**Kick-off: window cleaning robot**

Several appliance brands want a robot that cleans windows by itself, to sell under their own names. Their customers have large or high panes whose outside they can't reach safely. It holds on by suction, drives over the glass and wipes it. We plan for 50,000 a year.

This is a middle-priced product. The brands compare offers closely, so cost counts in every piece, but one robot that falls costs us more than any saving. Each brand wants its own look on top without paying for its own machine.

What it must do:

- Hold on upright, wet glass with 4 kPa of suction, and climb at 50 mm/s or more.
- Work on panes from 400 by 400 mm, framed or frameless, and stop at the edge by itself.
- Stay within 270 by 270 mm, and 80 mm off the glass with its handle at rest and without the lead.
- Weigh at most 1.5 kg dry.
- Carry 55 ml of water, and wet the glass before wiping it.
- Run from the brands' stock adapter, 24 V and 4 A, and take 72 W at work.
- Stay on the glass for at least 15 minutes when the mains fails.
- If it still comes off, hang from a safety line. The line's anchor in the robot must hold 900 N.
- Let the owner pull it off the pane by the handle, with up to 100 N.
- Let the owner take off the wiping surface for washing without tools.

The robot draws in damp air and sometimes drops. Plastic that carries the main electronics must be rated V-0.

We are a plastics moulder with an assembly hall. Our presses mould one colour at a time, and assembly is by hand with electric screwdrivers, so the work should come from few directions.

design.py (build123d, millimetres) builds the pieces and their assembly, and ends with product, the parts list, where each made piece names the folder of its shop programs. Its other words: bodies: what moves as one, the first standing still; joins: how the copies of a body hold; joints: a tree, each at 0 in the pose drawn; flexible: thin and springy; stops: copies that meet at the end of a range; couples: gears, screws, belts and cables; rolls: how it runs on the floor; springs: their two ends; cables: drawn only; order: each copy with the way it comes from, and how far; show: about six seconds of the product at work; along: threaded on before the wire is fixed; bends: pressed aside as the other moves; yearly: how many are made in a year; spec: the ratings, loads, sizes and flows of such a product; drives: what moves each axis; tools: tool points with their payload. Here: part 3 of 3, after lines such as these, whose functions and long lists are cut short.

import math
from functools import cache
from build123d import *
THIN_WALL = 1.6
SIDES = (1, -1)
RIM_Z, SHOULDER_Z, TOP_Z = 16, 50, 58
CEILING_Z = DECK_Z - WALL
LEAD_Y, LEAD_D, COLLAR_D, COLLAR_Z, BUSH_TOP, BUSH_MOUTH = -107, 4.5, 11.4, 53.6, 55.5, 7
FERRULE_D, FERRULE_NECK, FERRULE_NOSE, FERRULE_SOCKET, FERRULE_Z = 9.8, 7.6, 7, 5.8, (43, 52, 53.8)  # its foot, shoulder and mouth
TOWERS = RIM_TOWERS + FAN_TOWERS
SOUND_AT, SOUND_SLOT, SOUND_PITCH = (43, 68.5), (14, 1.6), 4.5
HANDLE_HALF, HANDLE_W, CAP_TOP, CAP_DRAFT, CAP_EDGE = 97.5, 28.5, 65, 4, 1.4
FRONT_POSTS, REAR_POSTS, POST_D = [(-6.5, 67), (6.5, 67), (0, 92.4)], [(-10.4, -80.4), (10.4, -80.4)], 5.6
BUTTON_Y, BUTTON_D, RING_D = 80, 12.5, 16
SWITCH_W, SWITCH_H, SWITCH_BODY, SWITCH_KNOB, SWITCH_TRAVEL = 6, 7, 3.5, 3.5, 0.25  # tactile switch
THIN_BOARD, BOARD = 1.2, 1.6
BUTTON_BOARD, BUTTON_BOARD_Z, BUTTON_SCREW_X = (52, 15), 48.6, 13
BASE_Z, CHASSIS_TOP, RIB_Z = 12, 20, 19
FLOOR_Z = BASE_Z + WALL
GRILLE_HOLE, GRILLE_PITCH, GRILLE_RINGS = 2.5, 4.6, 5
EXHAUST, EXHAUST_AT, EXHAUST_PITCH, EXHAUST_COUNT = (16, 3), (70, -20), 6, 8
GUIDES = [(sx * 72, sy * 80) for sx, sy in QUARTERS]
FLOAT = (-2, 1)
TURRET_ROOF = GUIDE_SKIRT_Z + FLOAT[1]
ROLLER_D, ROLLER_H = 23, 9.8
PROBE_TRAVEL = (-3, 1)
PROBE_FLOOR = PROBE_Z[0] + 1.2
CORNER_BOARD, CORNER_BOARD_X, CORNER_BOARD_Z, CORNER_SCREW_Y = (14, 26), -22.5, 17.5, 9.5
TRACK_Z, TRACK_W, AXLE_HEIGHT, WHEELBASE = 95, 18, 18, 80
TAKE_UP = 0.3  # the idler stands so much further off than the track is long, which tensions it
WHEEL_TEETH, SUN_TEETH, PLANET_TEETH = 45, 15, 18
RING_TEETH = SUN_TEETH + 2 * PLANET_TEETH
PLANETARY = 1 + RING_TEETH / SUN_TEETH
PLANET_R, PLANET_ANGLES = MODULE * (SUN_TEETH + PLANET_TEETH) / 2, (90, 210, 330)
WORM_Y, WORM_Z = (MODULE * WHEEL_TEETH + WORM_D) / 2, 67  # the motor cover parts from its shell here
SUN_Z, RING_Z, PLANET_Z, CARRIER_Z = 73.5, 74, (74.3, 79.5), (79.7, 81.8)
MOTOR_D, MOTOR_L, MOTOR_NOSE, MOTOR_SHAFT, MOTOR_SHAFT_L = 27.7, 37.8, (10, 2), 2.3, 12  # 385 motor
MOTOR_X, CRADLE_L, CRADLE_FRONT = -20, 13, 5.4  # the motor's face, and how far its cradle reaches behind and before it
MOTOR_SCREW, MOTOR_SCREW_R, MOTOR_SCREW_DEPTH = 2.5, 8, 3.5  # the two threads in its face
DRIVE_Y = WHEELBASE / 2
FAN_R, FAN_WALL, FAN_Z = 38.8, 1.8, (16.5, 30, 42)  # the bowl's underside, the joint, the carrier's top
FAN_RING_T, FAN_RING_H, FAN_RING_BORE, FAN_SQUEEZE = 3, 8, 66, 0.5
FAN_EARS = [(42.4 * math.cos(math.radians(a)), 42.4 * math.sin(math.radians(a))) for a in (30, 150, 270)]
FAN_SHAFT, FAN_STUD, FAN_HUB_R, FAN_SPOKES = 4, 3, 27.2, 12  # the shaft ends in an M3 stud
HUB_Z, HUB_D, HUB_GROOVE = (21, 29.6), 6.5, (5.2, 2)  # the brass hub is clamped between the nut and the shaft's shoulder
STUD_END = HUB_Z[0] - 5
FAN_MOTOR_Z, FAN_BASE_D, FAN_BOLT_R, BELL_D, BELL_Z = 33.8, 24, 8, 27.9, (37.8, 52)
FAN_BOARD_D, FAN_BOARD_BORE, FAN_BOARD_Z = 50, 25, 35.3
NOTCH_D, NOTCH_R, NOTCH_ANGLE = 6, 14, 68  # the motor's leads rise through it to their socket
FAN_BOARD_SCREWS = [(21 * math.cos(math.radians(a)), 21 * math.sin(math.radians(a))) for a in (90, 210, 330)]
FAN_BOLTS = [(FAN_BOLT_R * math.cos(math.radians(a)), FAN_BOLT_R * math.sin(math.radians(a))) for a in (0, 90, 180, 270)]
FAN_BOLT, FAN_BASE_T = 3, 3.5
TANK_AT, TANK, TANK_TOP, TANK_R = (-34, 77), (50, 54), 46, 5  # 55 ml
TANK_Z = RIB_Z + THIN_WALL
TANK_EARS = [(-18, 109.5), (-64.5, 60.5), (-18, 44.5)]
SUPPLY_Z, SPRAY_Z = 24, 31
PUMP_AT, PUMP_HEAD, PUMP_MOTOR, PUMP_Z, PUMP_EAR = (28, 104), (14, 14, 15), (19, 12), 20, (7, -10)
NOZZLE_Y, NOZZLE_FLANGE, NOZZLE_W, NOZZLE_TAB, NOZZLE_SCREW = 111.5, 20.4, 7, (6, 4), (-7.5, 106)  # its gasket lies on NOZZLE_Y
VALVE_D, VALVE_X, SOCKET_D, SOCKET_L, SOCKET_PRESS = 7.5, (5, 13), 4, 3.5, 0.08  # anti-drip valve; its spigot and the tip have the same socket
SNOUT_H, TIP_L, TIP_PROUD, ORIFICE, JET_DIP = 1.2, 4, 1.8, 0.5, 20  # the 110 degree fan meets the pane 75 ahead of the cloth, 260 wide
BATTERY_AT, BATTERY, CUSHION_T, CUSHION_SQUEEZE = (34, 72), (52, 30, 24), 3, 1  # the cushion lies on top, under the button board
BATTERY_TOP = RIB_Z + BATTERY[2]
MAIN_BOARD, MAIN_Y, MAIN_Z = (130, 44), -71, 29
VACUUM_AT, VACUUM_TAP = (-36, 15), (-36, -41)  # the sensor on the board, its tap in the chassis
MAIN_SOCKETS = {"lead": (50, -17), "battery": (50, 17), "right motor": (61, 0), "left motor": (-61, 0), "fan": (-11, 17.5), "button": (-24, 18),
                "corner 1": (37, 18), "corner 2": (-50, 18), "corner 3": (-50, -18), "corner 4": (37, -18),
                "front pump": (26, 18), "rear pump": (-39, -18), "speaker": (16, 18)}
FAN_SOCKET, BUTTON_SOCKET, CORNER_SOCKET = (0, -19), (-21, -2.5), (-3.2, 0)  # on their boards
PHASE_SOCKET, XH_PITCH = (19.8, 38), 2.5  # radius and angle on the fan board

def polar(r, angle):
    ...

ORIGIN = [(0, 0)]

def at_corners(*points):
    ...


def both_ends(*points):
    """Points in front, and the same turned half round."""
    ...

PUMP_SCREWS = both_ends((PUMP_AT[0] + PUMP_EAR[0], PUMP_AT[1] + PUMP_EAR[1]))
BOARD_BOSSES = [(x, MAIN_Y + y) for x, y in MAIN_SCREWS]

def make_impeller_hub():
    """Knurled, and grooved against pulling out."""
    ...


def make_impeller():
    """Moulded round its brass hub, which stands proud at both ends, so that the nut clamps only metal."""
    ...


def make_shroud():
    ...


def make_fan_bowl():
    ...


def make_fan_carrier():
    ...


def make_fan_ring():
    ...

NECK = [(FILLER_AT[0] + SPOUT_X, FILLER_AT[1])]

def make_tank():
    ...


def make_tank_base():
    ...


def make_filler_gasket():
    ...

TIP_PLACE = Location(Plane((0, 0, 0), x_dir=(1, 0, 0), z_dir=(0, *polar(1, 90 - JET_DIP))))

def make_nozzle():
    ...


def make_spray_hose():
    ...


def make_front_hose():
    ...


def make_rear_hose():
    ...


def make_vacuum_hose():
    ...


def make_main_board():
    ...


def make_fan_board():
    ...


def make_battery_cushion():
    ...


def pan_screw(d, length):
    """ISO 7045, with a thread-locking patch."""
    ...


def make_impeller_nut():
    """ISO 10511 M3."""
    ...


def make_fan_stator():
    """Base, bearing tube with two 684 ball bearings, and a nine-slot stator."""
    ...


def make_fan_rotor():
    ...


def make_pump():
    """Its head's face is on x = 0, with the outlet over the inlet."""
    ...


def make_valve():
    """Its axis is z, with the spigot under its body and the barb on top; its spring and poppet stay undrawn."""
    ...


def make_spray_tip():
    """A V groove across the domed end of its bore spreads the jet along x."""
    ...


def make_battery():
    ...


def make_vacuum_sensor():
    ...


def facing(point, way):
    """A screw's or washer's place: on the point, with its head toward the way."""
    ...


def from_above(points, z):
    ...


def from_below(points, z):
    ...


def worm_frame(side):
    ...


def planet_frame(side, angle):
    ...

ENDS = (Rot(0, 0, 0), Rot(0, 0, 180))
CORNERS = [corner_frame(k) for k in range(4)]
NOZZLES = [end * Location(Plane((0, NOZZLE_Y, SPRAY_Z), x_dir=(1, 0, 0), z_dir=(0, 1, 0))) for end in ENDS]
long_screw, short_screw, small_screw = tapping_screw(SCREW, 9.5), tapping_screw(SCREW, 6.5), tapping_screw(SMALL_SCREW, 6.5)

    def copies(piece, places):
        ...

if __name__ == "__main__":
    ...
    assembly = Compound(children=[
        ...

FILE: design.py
        *copies(make_fan_ring(), from_above(ORIGIN, FLOOR_Z) + from_below(ORIGIN, FAN_Z[2] + FAN_RING_T)),  # Fan ring
        Location() * make_fan_bowl(),  # Fan bowl-1
        Location() * make_fan_carrier(),  # Fan carrier-1
        Location() * make_impeller(),  # Impeller-1
        Location() * make_impeller_hub(),  # Impeller hub-1
        Location() * make_shroud(),  # Impeller shroud-1
        Pos(0, 0, HUB_Z[0]) * Rot(180, 0, 0) * make_impeller_nut(),  # Impeller nut-1
        Location() * make_fan_stator(),  # Fan stator-1
        Location() * make_fan_rotor(),  # Fan rotor-1
        Pos(0, 0, FAN_BOARD_Z) * make_fan_board(),  # Fan board-1
        *copies(pan_screw(FAN_BOLT, 5), from_below(FAN_BOLTS, FAN_MOTOR_Z - FAN_WALL)),  # Fan motor screw
        *copies(small_screw, from_above(FAN_BOARD_SCREWS, FAN_BOARD_Z + THIN_BOARD)),  # Fan board screw
        *copies(small_screw, from_above(FAN_EARS, FAN_Z[1] + FAN_WALL)),  # Fan screw

        Location() * make_tank(),  # Tank-1
        Location() * make_tank_base(),  # Tank base-1
        Pos(*NECK[0], TANK_TOP) * make_filler_gasket(),  # Filler gasket-1
        *copies(small_screw, from_above(TANK_EARS, TANK_Z)),  # Tank screw
        *copies(make_pump(), [end * Pos(*PUMP_AT) for end in ENDS]),  # Pump
        *copies(small_screw, from_above(PUMP_SCREWS, PUMP_Z + THIN_WALL)),  # Pump screw
        *copies(make_nozzle(), NOZZLES),  # Nozzle
        *copies(make_spray_tip(), [nozzle * TIP_PLACE for nozzle in NOZZLES]),  # Spray tip
        *copies(make_filler_gasket(), NOZZLES),  # Nozzle gasket
        *copies(make_valve(), [end * facing((VALVE_X[0], PUMP_AT[1], SPRAY_Z), (1, 0, 0)) for end in ENDS]),  # Anti-drip valve
        *copies(small_screw, from_above(both_ends(NOZZLE_SCREW), RIB_Z + THIN_WALL)),  # Nozzle screw
        *copies(make_spray_hose(), ENDS),  # Spray hose
        Location() * make_front_hose(),  # Front supply hose-1
        Location() * make_rear_hose(),  # Rear supply hose-1

        Pos(0, MAIN_Y, MAIN_Z) * make_main_board(),  # Main board-1
        Pos(VACUUM_AT[0], MAIN_Y + VACUUM_AT[1], MAIN_Z + BOARD) * make_vacuum_sensor(),  # Vacuum sensor-1
        Location() * make_vacuum_hose(),  # Vacuum hose-1
        *copies(long_screw, from_above(BOARD_BOSSES, MAIN_Z + BOARD)),  # Main board screw
        Pos(*BATTERY_AT, BATTERY_TOP) * make_battery_cushion(),  # Battery cushion-1
        Pos(*BATTERY_AT, RIB_Z) * make_battery(),  # Battery-1
    ])


# ======== The product

UP, DOWN, ACROSS, FORWARD = [0, 0, 1], [0, 0, -1], [1, 0, 0], [0, 1, 0]
WHITE, PALE, GREY, DARK, BLACK = "#eeefee plastic", "#d0d2d6 plastic", "#bdbec1 plastic", "#939496 plastic", "black plastic"
HANDS = (("right", 1, 1), ("left", -1, 2))  # name, side, number of its copies
HOSE = {"bought": "silicone hose 3 x 5", "material": "silicone", "finish": "#a9bdf0 plastic"}
DRIVE_MOTOR = "brushed DC motor 385, 24 V 8 W, 9000 rpm, with a flat on the shaft and a Hall encoder"
FAN_MOTOR = "brushless outrunner motor 2207, 12 poles, 1960 KV, 24 V 50 W, stainless shaft 4 through the base with a ground seat and an M3 end"
TACTILE = "tactile switch 6 x 6 x 7, surface mount, 3.5 N"
MOTOR_TORQUE, MOTOR_LIMIT, MOTOR_RPM, GEARS_EFFICIENCY = 0.008, 0.013, 7600, 0.35  # N m rated and at the driver's 0.6 A limit
RATIO = WHEEL_TEETH * PLANETARY


def named(piece, *numbers):
    return [f"{piece}-{n}" for n in numbers]


def every(piece, count):
    return named(piece, *range(1, count + 1))


def made(material, finish, *names, **more):
    return {name: {"folder": name.lower().replace(" ", "_"), "material": material, "finish": finish, **more} for name in names}


def standard(size, *names):
    return {name: {"bought": size} for name in names}


def put(copies, way=None, travel=40):
    step = {"put": [copies] if isinstance(copies, str) else copies}
    return {**step, "from": way, "travel": travel} if way else step


def hinge(name, on, at, axis):
    return {"name": name, "type": "hinge", "on": on, "moves": name, "at": list(at), "axis": axis}


def headings(first, points, last):
    return [Vector(way).normalized() for way in (first, *[Vector(b) - Vector(a) for a, b in zip(points, points[2:])], last)]


def cable(d, finish, first, *points, last=DOWN):
    """A cable that sets out along first and arrives along last, smooth through its points."""
    return {"d": d, "finish": finish, "through": [["frame", list(p), list(way)] for p, way in zip(points, headings(first, points, last))]}


def harness(d, colours, first, *points, last=DOWN, rows=(ACROSS, ACROSS)):
    """Single cores side by side, which fan out along the rows of their two plugs."""
    sides = [Vector(rows[0])]
    for side in [way.cross(Vector(UP)).normalized() for way in headings(first, points, last)[1:-1]] + [Vector(rows[1])]:
        sides.append(side if side.dot(sides[-1]) >= 0 else -side)
    return [cable(d, f"{colour} rubber", first, *[Vector(p) + side * (k - (len(colours) - 1) / 2) * (d + 0.1) for p, side in zip(points, sides)], last=last)
            for k, colour in enumerate(colours)]


def socket(name, height=6):
    x, y = MAIN_SOCKETS[name]
    return x, MAIN_Y + y, MAIN_Z + BOARD + height


def corner_socket(k):
    return tuple((CORNERS[k] * Pos(CORNER_BOARD_X + CORNER_SOCKET[0], 0, CORNER_BOARD_Z + THIN_BOARD + 4)).position)


def encoder_socket(side):
    return side * WORM_Z, DRIVE_Y + MOTOR_X - MOTOR_L - THIN_WALL - 5, AXLE_HEIGHT + WORM_Y + 11


bodies = {"frame": ["Chassis-1"], "fan": ["Fan rotor-1", "Impeller-1", "Impeller hub-1", "Impeller shroud-1", "Impeller nut-1"], "button": ["Button-1", "Switch plunger-1"],
          "pad": ["Pad plate-1", "Hook tape-1", "Cloth-1", *every("Guide post", 4), *every("Guide washer", 8), *every("Guide screw", 8)]}
joints = [hinge("fan", "frame", (0, 0, BELL_Z[0]), UP),
          {"name": "pad", "type": "slide", "on": "frame", "moves": "pad", "at": [*GUIDES[0], TURRET_ROOF], "axis": UP, "range": list(FLOAT), "lifted": True,
           "holds_by": ["Pad seal-1", "Pad plate-1"]},
          {"name": "button", "type": "slide", "on": "frame", "moves": "button", "at": [0, BUTTON_Y, CAP_TOP], "axis": DOWN, "range": [0, SWITCH_TRAVEL],
           "holds_by": ["Tactile switch-1", "Switch plunger-1"]}]  # the button only rests on the plunger, and can lift 0.5 off it
stops = [{"joint": "pad", "at": FLOAT[0], "between": ["Guide washer-1", "Chassis-1"]}, {"joint": "pad", "at": FLOAT[1], "between": ["Guide post-1", "Chassis-1"]},
         {"joint": "button", "at": SWITCH_TRAVEL, "between": ["Switch plunger-1", "Tactile switch-1"]}]
joins = [["Filler-1", "Cover-1", "glue"], ["Filler plug-1", "Filler-1", "press"], ["Vent valve-1", "Filler plug-1", "press"], ["Loudspeaker-1", "Cover-1", "glue"],
         ["Lead bush-1", "Cover-1", "press"], ["Lead bush-1", "Lead ferrule-1", "press"],
         ["Tactile switch-1", "Button board-1", "solder"], ["Vacuum sensor-1", "Main board-1", "solder"],
         ["Pad seal-1", "Chassis-1", "glue"], ["Hook tape-1", "Pad plate-1", "glue"], ["Battery cushion-1", "Battery-1", "glue"],  # self-adhesive
         ["Filler gasket-1", "Tank-1", "glue"],  # self-adhesive
         ["Cloth-1", "Hook tape-1", "sew"],
         ["Fan ring-1", "Chassis-1", "press"], ["Fan ring-2", "Fan carrier-1", "press"],  # both are also clamped, between chassis and cover
         ["Impeller-1", "Impeller hub-1", "overmould"], ["Impeller hub-1", "Fan rotor-1", "press"], ["Impeller shroud-1", "Impeller-1", "weld"], ["Tank-1", "Tank base-1", "weld"],
         ["Front supply hose-1", "Tank-1", "press"], ["Front supply hose-1", "Pump-1", "press"], ["Rear supply hose-1", "Tank-1", "press"], ["Rear supply hose-1", "Pump-2", "press"],
         ["Vacuum hose-1", "Chassis-1", "press"], ["Vacuum hose-1", "Vacuum sensor-1", "press"]]
couples, springs, corner_steps, drive_steps, spray_steps = [], [], [], [], []
drives = [{"joint": "fan", "by": ["Fan stator-1", "Fan rotor-1"], "rated": 0.015, "peak": 0.019, "speed": 29000 * 6}]  # at 3.1 A, and at the driver's 4 A limit

for n, (x, y) in enumerate(at_corners((0, 0)), 1):
    bodies[f"probe {n}"] = [f"{piece}-{n}" for piece in ("Probe", "Probe flag", "Flag screw", "Roller washer", "Roller screw")]
    bodies[f"roller {n}"] = [f"Corner roller-{n}"]
    joints += [{"name": f"probe {n}", "type": "slide", "on": "frame", "moves": f"probe {n}", "at": [x, y, RIM_Z], "axis": UP, "range": list(PROBE_TRAVEL), "lifted": True},
               hinge(f"roller {n}", f"probe {n}", (x, y, ROLLER_H), UP)]
    stops += [{"joint": f"probe {n}", "at": at, "between": [f"{piece}-{n}", "Chassis-1"]} for at, piece in zip(PROBE_TRAVEL, ("Probe flag", "Probe"))]
    springs += [{"copy": f"Probe spring-{n}", "from": ["frame", [x, y, RIM_Z]], "to": [f"probe {n}", [x, y, PROBE_FLOOR]]}]
    joins += [[f"Photo-interrupter-{n}", f"Corner board-{n}", "solder"]]
    corner_steps += [{"group": f"sensor {n}", "steps": [put(f"Corner board-{n}"), put(f"Photo-interrupter-{n}", UP)]}, put(f"@sensor {n}", UP),
                     put(named("Corner board screw", 2 * n - 1, 2 * n), UP),
                     {"group": f"foot {n}", "steps": [put(f"Probe-{n}"), put(f"Corner roller-{n}", DOWN), put(f"Roller washer-{n}", DOWN), put(f"Roller screw-{n}", DOWN),
                                                      put(f"Probe spring-{n}", UP)]},
                     put(f"@foot {n}", DOWN), put(f"Probe flag-{n}", UP), put(f"Flag screw-{n}", UP)]

for hand, s, n in HANDS:
    inner, outer, lid = (f"{hand.title()} {piece}-1" for piece in ("inner shell", "outer shell", "motor cover"))
    track, idler, sun, rotor = (f"{hand} {part}" for part in ("track", "idler", "sun", "motor"))
    axle, inward, outward = (s * TRACK_Z, DRIVE_Y, AXLE_HEIGHT), [-s, 0, 0], [s, 0, 0]
    planets = named("Planet", 3 * n - 2, 3 * n - 1, 3 * n)
    bodies |= {track: [f"Drive pulley-{n}", f"Planet carrier-{n}", *named("Pulley cover", n, n + 4)], idler: [f"Idler pulley-{n}", *named("Pulley cover", n + 2, n + 6)],
               sun: [f"Worm wheel-{n}"],
               rotor: [f"{piece}-{n}" for piece in ("Drive motor shaft", "Encoder magnet", "Worm", "Worm set screw", "Worm bearing inner ring", "Worm clip")]}
    joints += [hinge(track, "frame", axle, ACROSS), hinge(idler, "frame", (s * TRACK_Z, -DRIVE_Y - TAKE_UP, AXLE_HEIGHT), ACROSS),
               hinge(sun, "frame", (s * WORM_Z, DRIVE_Y, AXLE_HEIGHT), ACROSS), hinge(rotor, "frame", worm_frame(s).position, FORWARD)]
    couples += [{"follows": idler, "drive": track, "between": [f"Idler pulley-{n}", f"Drive pulley-{n}"], "belt": f"Track-{n}"},
                {"follows": sun, "drive": track, "ratio": PLANETARY, "between": [f"Worm wheel-{n}", planets[0]], "planet": True},
                {"follows": rotor, "drive": sun, "ratio": WHEEL_TEETH, "between": [f"Worm-{n}", f"Worm wheel-{n}"]}]
    for k, (planet, angle) in enumerate(zip(planets, PLANET_ANGLES), 1):
        bodies[f"{hand} planet {k}"] = [planet]
        joints += [hinge(f"{hand} planet {k}", track, (planet_frame(s, angle) * Pos(0, 0, PLANET_Z[1])).position, ACROSS)]
        couples += [{"follows": f"{hand} planet {k}", "drive": track, "ratio": -RING_TEETH / PLANET_TEETH, "between": [planet, inner], "planet": True}]
    drives += [{"joint": track, "by": [f"Drive motor-{n}", f"Drive motor shaft-{n}"], "rated": round(MOTOR_TORQUE * RATIO * GEARS_EFFICIENCY, 2),
                "peak": round(MOTOR_LIMIT * RATIO * GEARS_EFFICIENCY, 2), "speed": MOTOR_RPM * 6 / RATIO}]
    joins += [[f"Track-{n}", f"Track cord-{n}", "overmould"], [f"Worm clip-{n}", f"Worm-{n}", "snap"]]
    motor = [put([f"{piece}-{n}" for piece in ("Drive motor", "Drive motor shaft", "Encoder board", "Encoder magnet")]), put(f"Motor plate-{n}", FORWARD),
             put(named("Drive motor screw", 2 * n - 1, 2 * n), FORWARD), put(f"Worm-{n}", FORWARD), put(f"Worm set screw-{n}", UP),
             put([f"Worm bearing inner ring-{n}", f"Worm bearing outer ring-{n}"], FORWARD), put(f"Worm clip-{n}", UP)]
    drive_steps += [{"group": f"{hand} drive", "steps": [
        put(inner), put(f"Planet carrier-{n}", inward), put(planets, inward), put(f"Partition-{n}", inward), put(f"Worm wheel-{n}", inward),
        {"group": rotor, "steps": motor}, put(f"@{rotor}", inward), put(lid, inward), put(named("Motor cover screw", 3 * n - 2, 3 * n - 1, 3 * n), inward),
        put([f"Drive axle-{n}", f"Idler axle-{n}"], outward, 50), put(named("Pulley cover", n + 4, n + 6), outward),
        put([f"Drive pulley-{n}", f"Idler pulley-{n}"], outward),
        {"group": f"{hand} belt", "steps": [put(f"Track cord-{n}"), put(f"Track-{n}", outward)]}, put(f"@{hand} belt", outward),
        put(named("Pulley cover", n, n + 2), outward), put(outer, outward), put(named("Shell screw", 2 * n - 1, 2 * n), outward)]},
        put(f"@{hand} drive", UP, 60)]

for n, s in enumerate(SIDES, 1):
    nozzle, valve, tube = (f"{piece}-{n}" for piece in ("Nozzle", "Anti-drip valve", "Spray hose"))
    joins += [[f"Spray tip-{n}", nozzle, "press"], [valve, nozzle, "press"], [tube, valve, "press"], [tube, f"Pump-{n}", "press"],
              [f"Nozzle gasket-{n}", nozzle, "press"]]
    spray_steps += [{"group": f"sprayer {n}", "steps": [
        put(nozzle), put(f"Spray tip-{n}", list((NOZZLES[n - 1] * TIP_PLACE).z_axis.direction)), put(f"Nozzle gasket-{n}", [0, s, 0]),
        *[put(copy, [s, 0, 0]) for copy in (valve, tube, f"Pump-{n}")]]}, put(f"@sprayer {n}", UP)]

order = [
    put("Chassis-1"), *corner_steps, *drive_steps, put(every("Lug screw", 8), UP),
    {"group": "pad", "steps": [
        put("Pad plate-1"), put(every("Guide post", 4), UP), put(named("Guide washer", 5, 6, 7, 8), DOWN), put(named("Guide screw", 5, 6, 7, 8), DOWN), put("Hook tape-1", DOWN)]},
    put("Pad seal-1", DOWN), put("@pad", DOWN), put(every("Guide washer", 4), UP), put(every("Guide screw", 4), UP),
    {"group": "fan unit", "steps": [
        put("Fan carrier-1"), put("Fan board-1", UP), put(every("Fan board screw", 3), UP), put(["Fan stator-1", "Fan rotor-1"], UP), put(every("Fan motor screw", 4), DOWN),
        {"group": "wheel", "steps": [put("Impeller hub-1"), put("Impeller-1", UP), put("Impeller shroud-1", DOWN)]}, put("@wheel", DOWN),
        put("Impeller nut-1", DOWN),  # the rotor is then balanced with its wheel, by a cut in the rim that is not drawn
        put("Fan bowl-1", DOWN), put(every("Fan screw", 3), UP), put("Fan ring-2", UP)]},
    put("Fan ring-1", UP), put("@fan unit", UP),
    {"group": "tank", "steps": [put("Tank base-1"), put("Tank-1", UP), put("Filler gasket-1", UP)]}, put("@tank", UP), put(every("Tank screw", 3), UP),
    *spray_steps, put(every("Pump screw", 2), UP), put(every("Nozzle screw", 2), UP),
    {"put": ["Front supply hose-1", "Rear supply hose-1"], "in_place": "threaded"},  # bent into place and pushed on their nipples
    {"group": "pack", "steps": [put("Battery-1"), put("Battery cushion-1", UP)]}, put("@pack", UP),
    {"group": "controller", "steps": [put("Main board-1"), put("Vacuum sensor-1", UP)]}, put("@controller", UP), put(every("Main board screw", 6), UP),
    put("Vacuum hose-1", UP),
    {"group": "lid", "steps": [
        put("Cover-1"), put(["Filler-1", "Loudspeaker-1"], DOWN, 50), put("Panel-1", UP), put(every("Panel screw", 4), DOWN, 50),
        {"group": "key board", "steps": [put("Button board-1"), put(["Tactile switch-1", "Switch plunger-1"], UP)]}, put("@key board", DOWN, 50),
        put(every("Button board screw", 2), DOWN, 50), put("Button-1", UP), put("Light ring-1", UP), put("Strap-1", UP),
        put(["Front handle cap-1", "Rear handle cap-1"], UP), put(every("Handle screw", 5), DOWN, 50),
        {"group": "plug", "steps": [put("Filler plug-1"), put("Vent valve-1", DOWN)]}, put("@plug", UP),
        {"group": "lead", "steps": [put("Lead ferrule-1"), put("Lead bush-1", UP)]}, put("@lead", UP),  # the finished lead goes in plug first
        {"put": ["Lead clamp-1"], "path": [[0, 14, 0], [0, 0, -40]]}, put(every("Clamp screw", 2), DOWN, 50)]},
    put("@lid", UP, 60), put(every("Cover screw", len(TOWERS)), DOWN), put("Cloth-1", DOWN)]

# Supply rails
#   24 V, 4 A from the outside adapter: white lead, J1 (Micro-Fit, 5 A), 5 A fuse. The robot takes 3 A at work, and 3.85 A with every load at its limit
#   18.5 V, 520 mAh from the battery: J2, 3 A fuse. A BQ24610 charges it with 0.21 A to 21 V, with precharge and cut-off, and only from 0 to 50 C;
#     it takes over through a diode when the lead fails, and a transistor, which is off unless the controller holds it on, cuts it off at rest
#   VSYS, 24 V or the battery, 4 A: fan board (J5; MCT8316A, which limits it to 2.2 A, and the phases on its J2 to 4 A at the start),
#     track motors (DRV8870 on J3 and J4, 0.2 A climbing, 0.6 A limit each)
#   5 V, 1 A from VSYS: front and rear pump (AO3400A on J11 and J12, 0.2 A each), loudspeaker (PAM8302A on J13)
#   3.3 V, 0.5 A from 5 V: controller, inertial and vacuum sensors, encoders (J3, J4), corner boards (J7 to J10), button and light ring (J6)
# The button stops the tracks; the fan runs on until a long press, so that the robot never drops.
# The window's frame is sensed by each track's current, which doubles before the track slips.
# On the battery the controller holds the fan at 25000 rpm and 32 W, for 18 minutes.
# The leading pump runs for 0.1 s every 2.5 s, which sprays 4.5 ml a minute. Its valve opens at 0.1 bar, five times the tank's head.
# The lead's nylon braid (150 kgf, 8 kN a unit of strain, round cores laid in a helix) is the tether: a fall of twice its length ends with 670 N.
POWER_CORE, SIGNAL_CORE, PAIR = 1.4, 1, ("red", "black")  # AWG 22 and AWG 28
CORNER_WAYS = ([(45, -44, 47), (54, -10, 48), (55, 28, 48), (72, 60, 45), (87, 85, 35)], [(-51, -42, 46), (-53, 0, 47), (-55, 30, 47), (-72, 58, 45), (-87, 85, 35)],
               [(-60, -91, 45), (-84, -92, 38)], [(41, -81, 46), (58, -79, 46), (72, -86, 44), (86, -92, 37)])
PUMP_TAGS = [(s * (PUMP_AT[0] + 29), s * PUMP_AT[1], PUMP_Z + PUMP_HEAD[2]) for s in SIDES]
cables = [
    cable(LEAD_D, "#f4f4f0 plastic", FORWARD, (0, -266, 57), (0, -205, 74), (0, -148, 96), (0, -118, 84), (0, LEAD_Y, 60), (0, LEAD_Y, 53), (0, LEAD_Y, FERRULE_Z[0] + 1)),
    *harness(POWER_CORE, PAIR, DOWN, (0, LEAD_Y, FERRULE_Z[0] + 1), (1.6, -106.6, 39.6), (6, -105.5, 38), (20, -102, 39), (38, -97, 43), (46.5, -92.5, 50.8), socket("lead", 16),
             rows=(FORWARD, ACROSS)),
    *harness(POWER_CORE, ("red", "white", "black"), UP, socket("battery"), (50, -44, 44), (48.5, 0, 43), (47, 42, 41), (47, BATTERY_AT[1] - BATTERY[1] / 2, 39), last=FORWARD),
    *harness(POWER_CORE, (*PAIR, "blue", "yellow"), UP, socket("fan"), (-5, -45, 47), (0, -36, 48), (0, -27, 47.8), (*FAN_SOCKET, FAN_BOARD_Z + THIN_BOARD + 6)),
    *harness(SIGNAL_CORE, (*PAIR, "white", "blue"), UP, socket("button"), (-26, -46, 43), (-31, -36.5, 46.5), (-45, -37, 47), (-48.5, -20, 48), (-48.5, 30, 48), (-30, 48, 48.3),
             (BUTTON_SOCKET[0], 64, 50),
             (BUTTON_SOCKET[0], BUTTON_Y + BUTTON_SOCKET[1] - 3, BUTTON_BOARD_Z + THIN_BOARD + 1.6), last=FORWARD),
    *harness(SIGNAL_CORE, PAIR, UP, socket("speaker"), (23, -45, 47), (45, -36, 48.5), (47, -10, 48.5), (47, 30, 48.5), (43, 50, 48.3), (SOUND_AT[0], SOUND_AT[1] - 6.5, CEILING_Z - 2.5), last=UP),
    *harness(SIGNAL_CORE, PAIR, UP, socket("front pump"), (33, -45, 45), (48, -34, 46), (50, -10, 46), (51, 30, 46), (63, 54, 47), (65, 80, 43), (60, 97, 41), PUMP_TAGS[0]),
    *harness(SIGNAL_CORE, PAIR, UP, socket("rear pump"), (-46, -96, 44), PUMP_TAGS[1])]
for hand, s, _ in HANDS:
    cables += harness(SIGNAL_CORE, (*PAIR, "green", "blue", "yellow", "white"), UP, socket(f"{hand} motor"), (s * 63, -61, 46), (s * 67, -42, 44), encoder_socket(s),
                      last=FORWARD, rows=(FORWARD, ACROSS))
for k, way in enumerate(CORNER_WAYS):
    cables += harness(SIGNAL_CORE, (*PAIR, "yellow"), UP, socket(f"corner {k + 1}"), *way, corner_socket(k), rows=(ACROSS, polar(1, 135 + 90 * k)))
for k, colour in enumerate(("blue", "green", "yellow"), -1):
    across, pole = Vector(*polar(1.3 * k, NOTCH_ANGLE + 90)), Vector(*polar(*PHASE_SOCKET)) + Vector(*polar(XH_PITCH * k, PHASE_SOCKET[1] + 90))
    rise = [Vector(*polar(r, NOTCH_ANGLE), z) + across for r, z in ((FAN_BASE_D / 2, 34.6), (14.9, 35.6), (15.6, 39))]
    cables += [cable(1.2, f"{colour} rubber", [*polar(1, NOTCH_ANGLE), 0], *rise, (*polar(17.5, NOTCH_ANGLE - 6 + 4 * k), 47 - 0.6 * k),
                     (*polar(19.4, PHASE_SOCKET[1] + 9 + 6 * k), 50.5 - 1.3 * k), pole + (0, 0, FAN_BOARD_Z + THIN_BOARD + 8))]

product = {
    "name": "Square window cleaning robot",
    "yearly": 50000,
    "pieces": {
        **made("ABS", WHITE, "Cover", "Filler"),
        **made("PC-ABS V0", WHITE, "Chassis"),
        **made("ABS", GREY, "Panel"),
        **made("PC-ABS", DARK, "Front handle cap", "Rear handle cap"),
        **made("TPU", "#8b8c8e plastic", "Strap"),
        **made("PC", "#c3c9ff plastic", "Light ring"),
        **made("ABS", "#c6c6c6 plastic", "Button"),
        **made("silicone", GREY, "Filler plug"),
        **made("TPE", WHITE, "Lead bush"),
        **made("stainless steel 303", "steel", "Lead ferrule"),
        **made("ABS", PALE, "Pad plate", "Tank", "Tank base"),
        **made("fabric", "#d8d8d8 plastic", "Hook tape"),  # nylon hooks on a woven back
        **made("felt", "#626366 felt", "Cloth"),  # microfibre on a loop backing
        **made("foam", "red foam", "Pad seal"),
        **made("foam", "black foam", "Battery cushion", "Filler gasket"),
        **made("foam", "black foam", "Nozzle gasket", folder="filler_gasket"),
        **made("acetal (POM)", PALE, "Corner roller"),
        **made("acetal (POM)", BLACK, "Probe", "Probe flag"),
        **made("acetal (POM)", WHITE, "Guide post", "Worm wheel", "Partition", "Drive pulley", "Idler pulley", "Pulley cover", "Nozzle"),
        **made("stainless steel 304", "steel", "Probe spring"),
        **made("acetal (POM)", DARK, "Right inner shell", "Right outer shell", "Right motor cover", "Left inner shell", "Left outer shell", "Left motor cover"),
        **made("PA6-GF30", BLACK, "Planet carrier", "Impeller", "Impeller shroud", "Fan bowl"),
        **made("PA6-GF30 V0", "#d9c65c plastic", "Fan carrier"),
        **made("PA6", "#e8e2cc plastic", "Planet"),
        **made("galvanised steel DX51D", "zinc steel", "Motor plate"),
        **made("stainless spring steel 301", "steel", "Lead clamp"),
        **made("brass C360", "brass", "Worm", "Impeller hub"),
        **made("rubber EPDM", "#4d5257 rubber", "Track"),
        "Track cord": {"bought": "glass-fibre belt cord 0.8, dipped for rubber", "material": "glass fibre", "finish": "#6b4a34 plastic", "grams": 3.5, "flexible": True},
        **made("rubber EPDM", "black rubber", "Fan ring"),
        **made("FR4", "green", "Main board", "Button board", "Corner board", "Fan board"),
        "Drive motor": {"bought": DRIVE_MOTOR, "material": "steel", "finish": "zinc steel", "grams": 72,
                        "threads": [{"male": False, "d": MOTOR_SCREW, "pitch": 0.45, "from": [s * MOTOR_SCREW_R, 0, 0], "to": [s * MOTOR_SCREW_R, 0, -MOTOR_SCREW_DEPTH]} for s in SIDES]},
        "Drive motor shaft": {"bought": DRIVE_MOTOR, "material": "steel", "finish": "steel", "grams": 2},
        "Encoder board": {"bought": DRIVE_MOTOR, "material": "FR4", "finish": "green", "grams": 2},
        "Encoder magnet": {"bought": DRIVE_MOTOR, "material": "ferrite", "finish": BLACK, "grams": 2.5},
        "Fan stator": {"bought": FAN_MOTOR, "material": "aluminium", "finish": "copper", "grams": 18.5,
                       "threads": [{"male": False, "d": FAN_BOLT, "pitch": 0.5, "from": [x, y, FAN_MOTOR_Z], "to": [x, y, FAN_MOTOR_Z + FAN_BASE_T]} for x, y in FAN_BOLTS]},
        "Fan rotor": {"bought": FAN_MOTOR, "material": "stainless steel", "finish": "steel", "grams": 15.5,
                      "threads": [{"male": True, "d": FAN_STUD, "pitch": 0.5, "from": [0, 0, STUD_END], "to": [0, 0, HUB_Z[0] + 1.5]}]},
        "Pump": {"bought": "miniature diaphragm water pump 5 V 1 W, 1 bar, with check valves", "material": "POM", "finish": WHITE, "grams": 14},
        "Anti-drip valve": {"bought": "spring-loaded check valve, opens at 0.1 bar, barb for 3 mm hose and 4 mm spigot", "material": "POM", "finish": BLACK, "grams": 0.5},
        "Spray tip": {"bought": "flat-fan spray insert, 110 degrees, orifice 0.5, 4 x 4", "material": "POM", "finish": BLACK, "grams": 0.06},
        "Vent valve": {"bought": "duckbill valve 2.7", "material": "silicone", "finish": "black rubber", "grams": 0.02},
        "Battery": {"bought": "lithium-ion pack 5S 18.5 V 520 mAh with protection board and thermistor", "material": "lithium cells", "finish": "blue plastic", "grams": 72},
        "Loudspeaker": {"bought": "mylar voice speaker, 20 mm, 8 ohm 0.5 W", "material": "steel", "finish": BLACK, "grams": 2.5},
        "Tactile switch": {"bought": TACTILE, "material": "PA6", "finish": BLACK, "grams": 0.25},
        "Switch plunger": {"bought": TACTILE, "material": "POM", "finish": GREY, "grams": 0.06},
        "Photo-interrupter": {"bought": "photo-interrupter GP1S094, 3 mm gap", "material": "PC", "finish": BLACK, "grams": 0.1},
        "Vacuum sensor": {"bought": "gauge pressure sensor XGZP6859D, -10 kPa, 3.3 V", "material": "PPS", "finish": BLACK, "grams": 0.4},
        **{name: HOSE for name in ("Spray hose", "Front supply hose", "Rear supply hose")},
        "Vacuum hose": {**HOSE, "bought": "silicone hose 2.5 x 4.5"},
        **standard("TAPPING 2.9x9.5", "Cover screw", "Handle screw", "Shell screw", "Lug screw", "Main board screw"),
        **standard("TAPPING 2.9x6.5", "Guide screw", "Roller screw", "Clamp screw"),
        **standard("TAPPING 2.2x6.5", "Panel screw", "Button board screw", "Corner board screw", "Motor cover screw", "Fan board screw", "Fan screw", "Pump screw",
                   "Tank screw", "Nozzle screw", "Flag screw"),
        **standard("ISO7045 M3x5", "Fan motor screw"),
        **standard("ISO7045 M2.5x4", "Drive motor screw"),
        **standard("ISO10511 M3", "Impeller nut"),
        **standard("ISO4026 M2x2.5", "Worm set screw"),  # with a thread-locking patch
        **standard("ISO7089 M3", "Roller washer"),
        "Guide washer": {"bought": "large washer ISO7093 M3, 9 x 0.8", "material": "steel", "finish": "zinc steel", "grams": 0.35},
        **standard("ISO2338 3x45", "Drive axle"),
        **standard("ISO2338 3x28", "Idler axle"),
        **standard("BEARING 683", "Worm bearing inner ring", "Worm bearing outer ring"),
        **standard("DIN6799 1.9", "Worm clip"),
    },
    "bodies": bodies, "joins": joins, "joints": joints, "stops": stops, "couples": couples, "springs": springs, "drives": drives, "cables": cables, "order": order,
    "bends": [["Pad seal-1", "Pad plate-1"]],  # the plate and its bead press the foam in as the pad floats
    "rolls": {"along": FORWARD, "wheels": [["right track", "Pulley cover-1"], ["left track", "Pulley cover-2"]]},
    "tools": [{"on": "Cloth-1", "at": [0, 0, 0], "payload_kg": 0.055}],  # the payload is the water in the tank
    "show": [{"move": {"button": SWITCH_TRAVEL}, "seconds": 0.3}, {"light": True, "move": {"button": 0, "fan": -1440}, "seconds": 0.9},
             {"move": {"roll": 170, "fan": -5040}, "seconds": 2.4, "steady": True}, {"move": {"roll": 0, "fan": -8640}, "seconds": 2.4, "steady": True}],
    "spec": {"grams": 1300,
             "volts": 24, "watts": 72,  # at work; the adapter gives 96
             "flows": [{"of": "air", "bar": 0.04, "in": [GRILLE_PITCH, 0, BASE_Z + 1], "out": [EXHAUST_AT[0], EXHAUST_AT[1] + EXHAUST_PITCH / 2, BASE_Z + 1], "bore": 2},
                       *[{"of": "water", "bar": 1, "in": [*TANK_AT, SUPPLY_Z], "out": list((nozzle * TIP_PLACE * Pos(0, 0, TIP_PROUD - 1.2)).position), "bore": ORIFICE}
                         for nozzle in NOZZLES]],
             "loads": [{"on": "Chassis-1", "newtons": 92, "way": DOWN, "at": [0, FAN_R + 4, FLOOR_Z]},  # the vacuum
                       *[{"on": "Lead ferrule-1", "newtons": 900, "way": way, "at": [0, LEAD_Y, FERRULE_Z[2]]} for way in (UP, [0, -1, 0])],  # a fall into the tether
                       {"on": "Front handle cap-1", "newtons": 100, "way": UP, "at": [0, FRONT_POSTS[0][1], CAP_TOP]}]},  # pulled off the pane
}
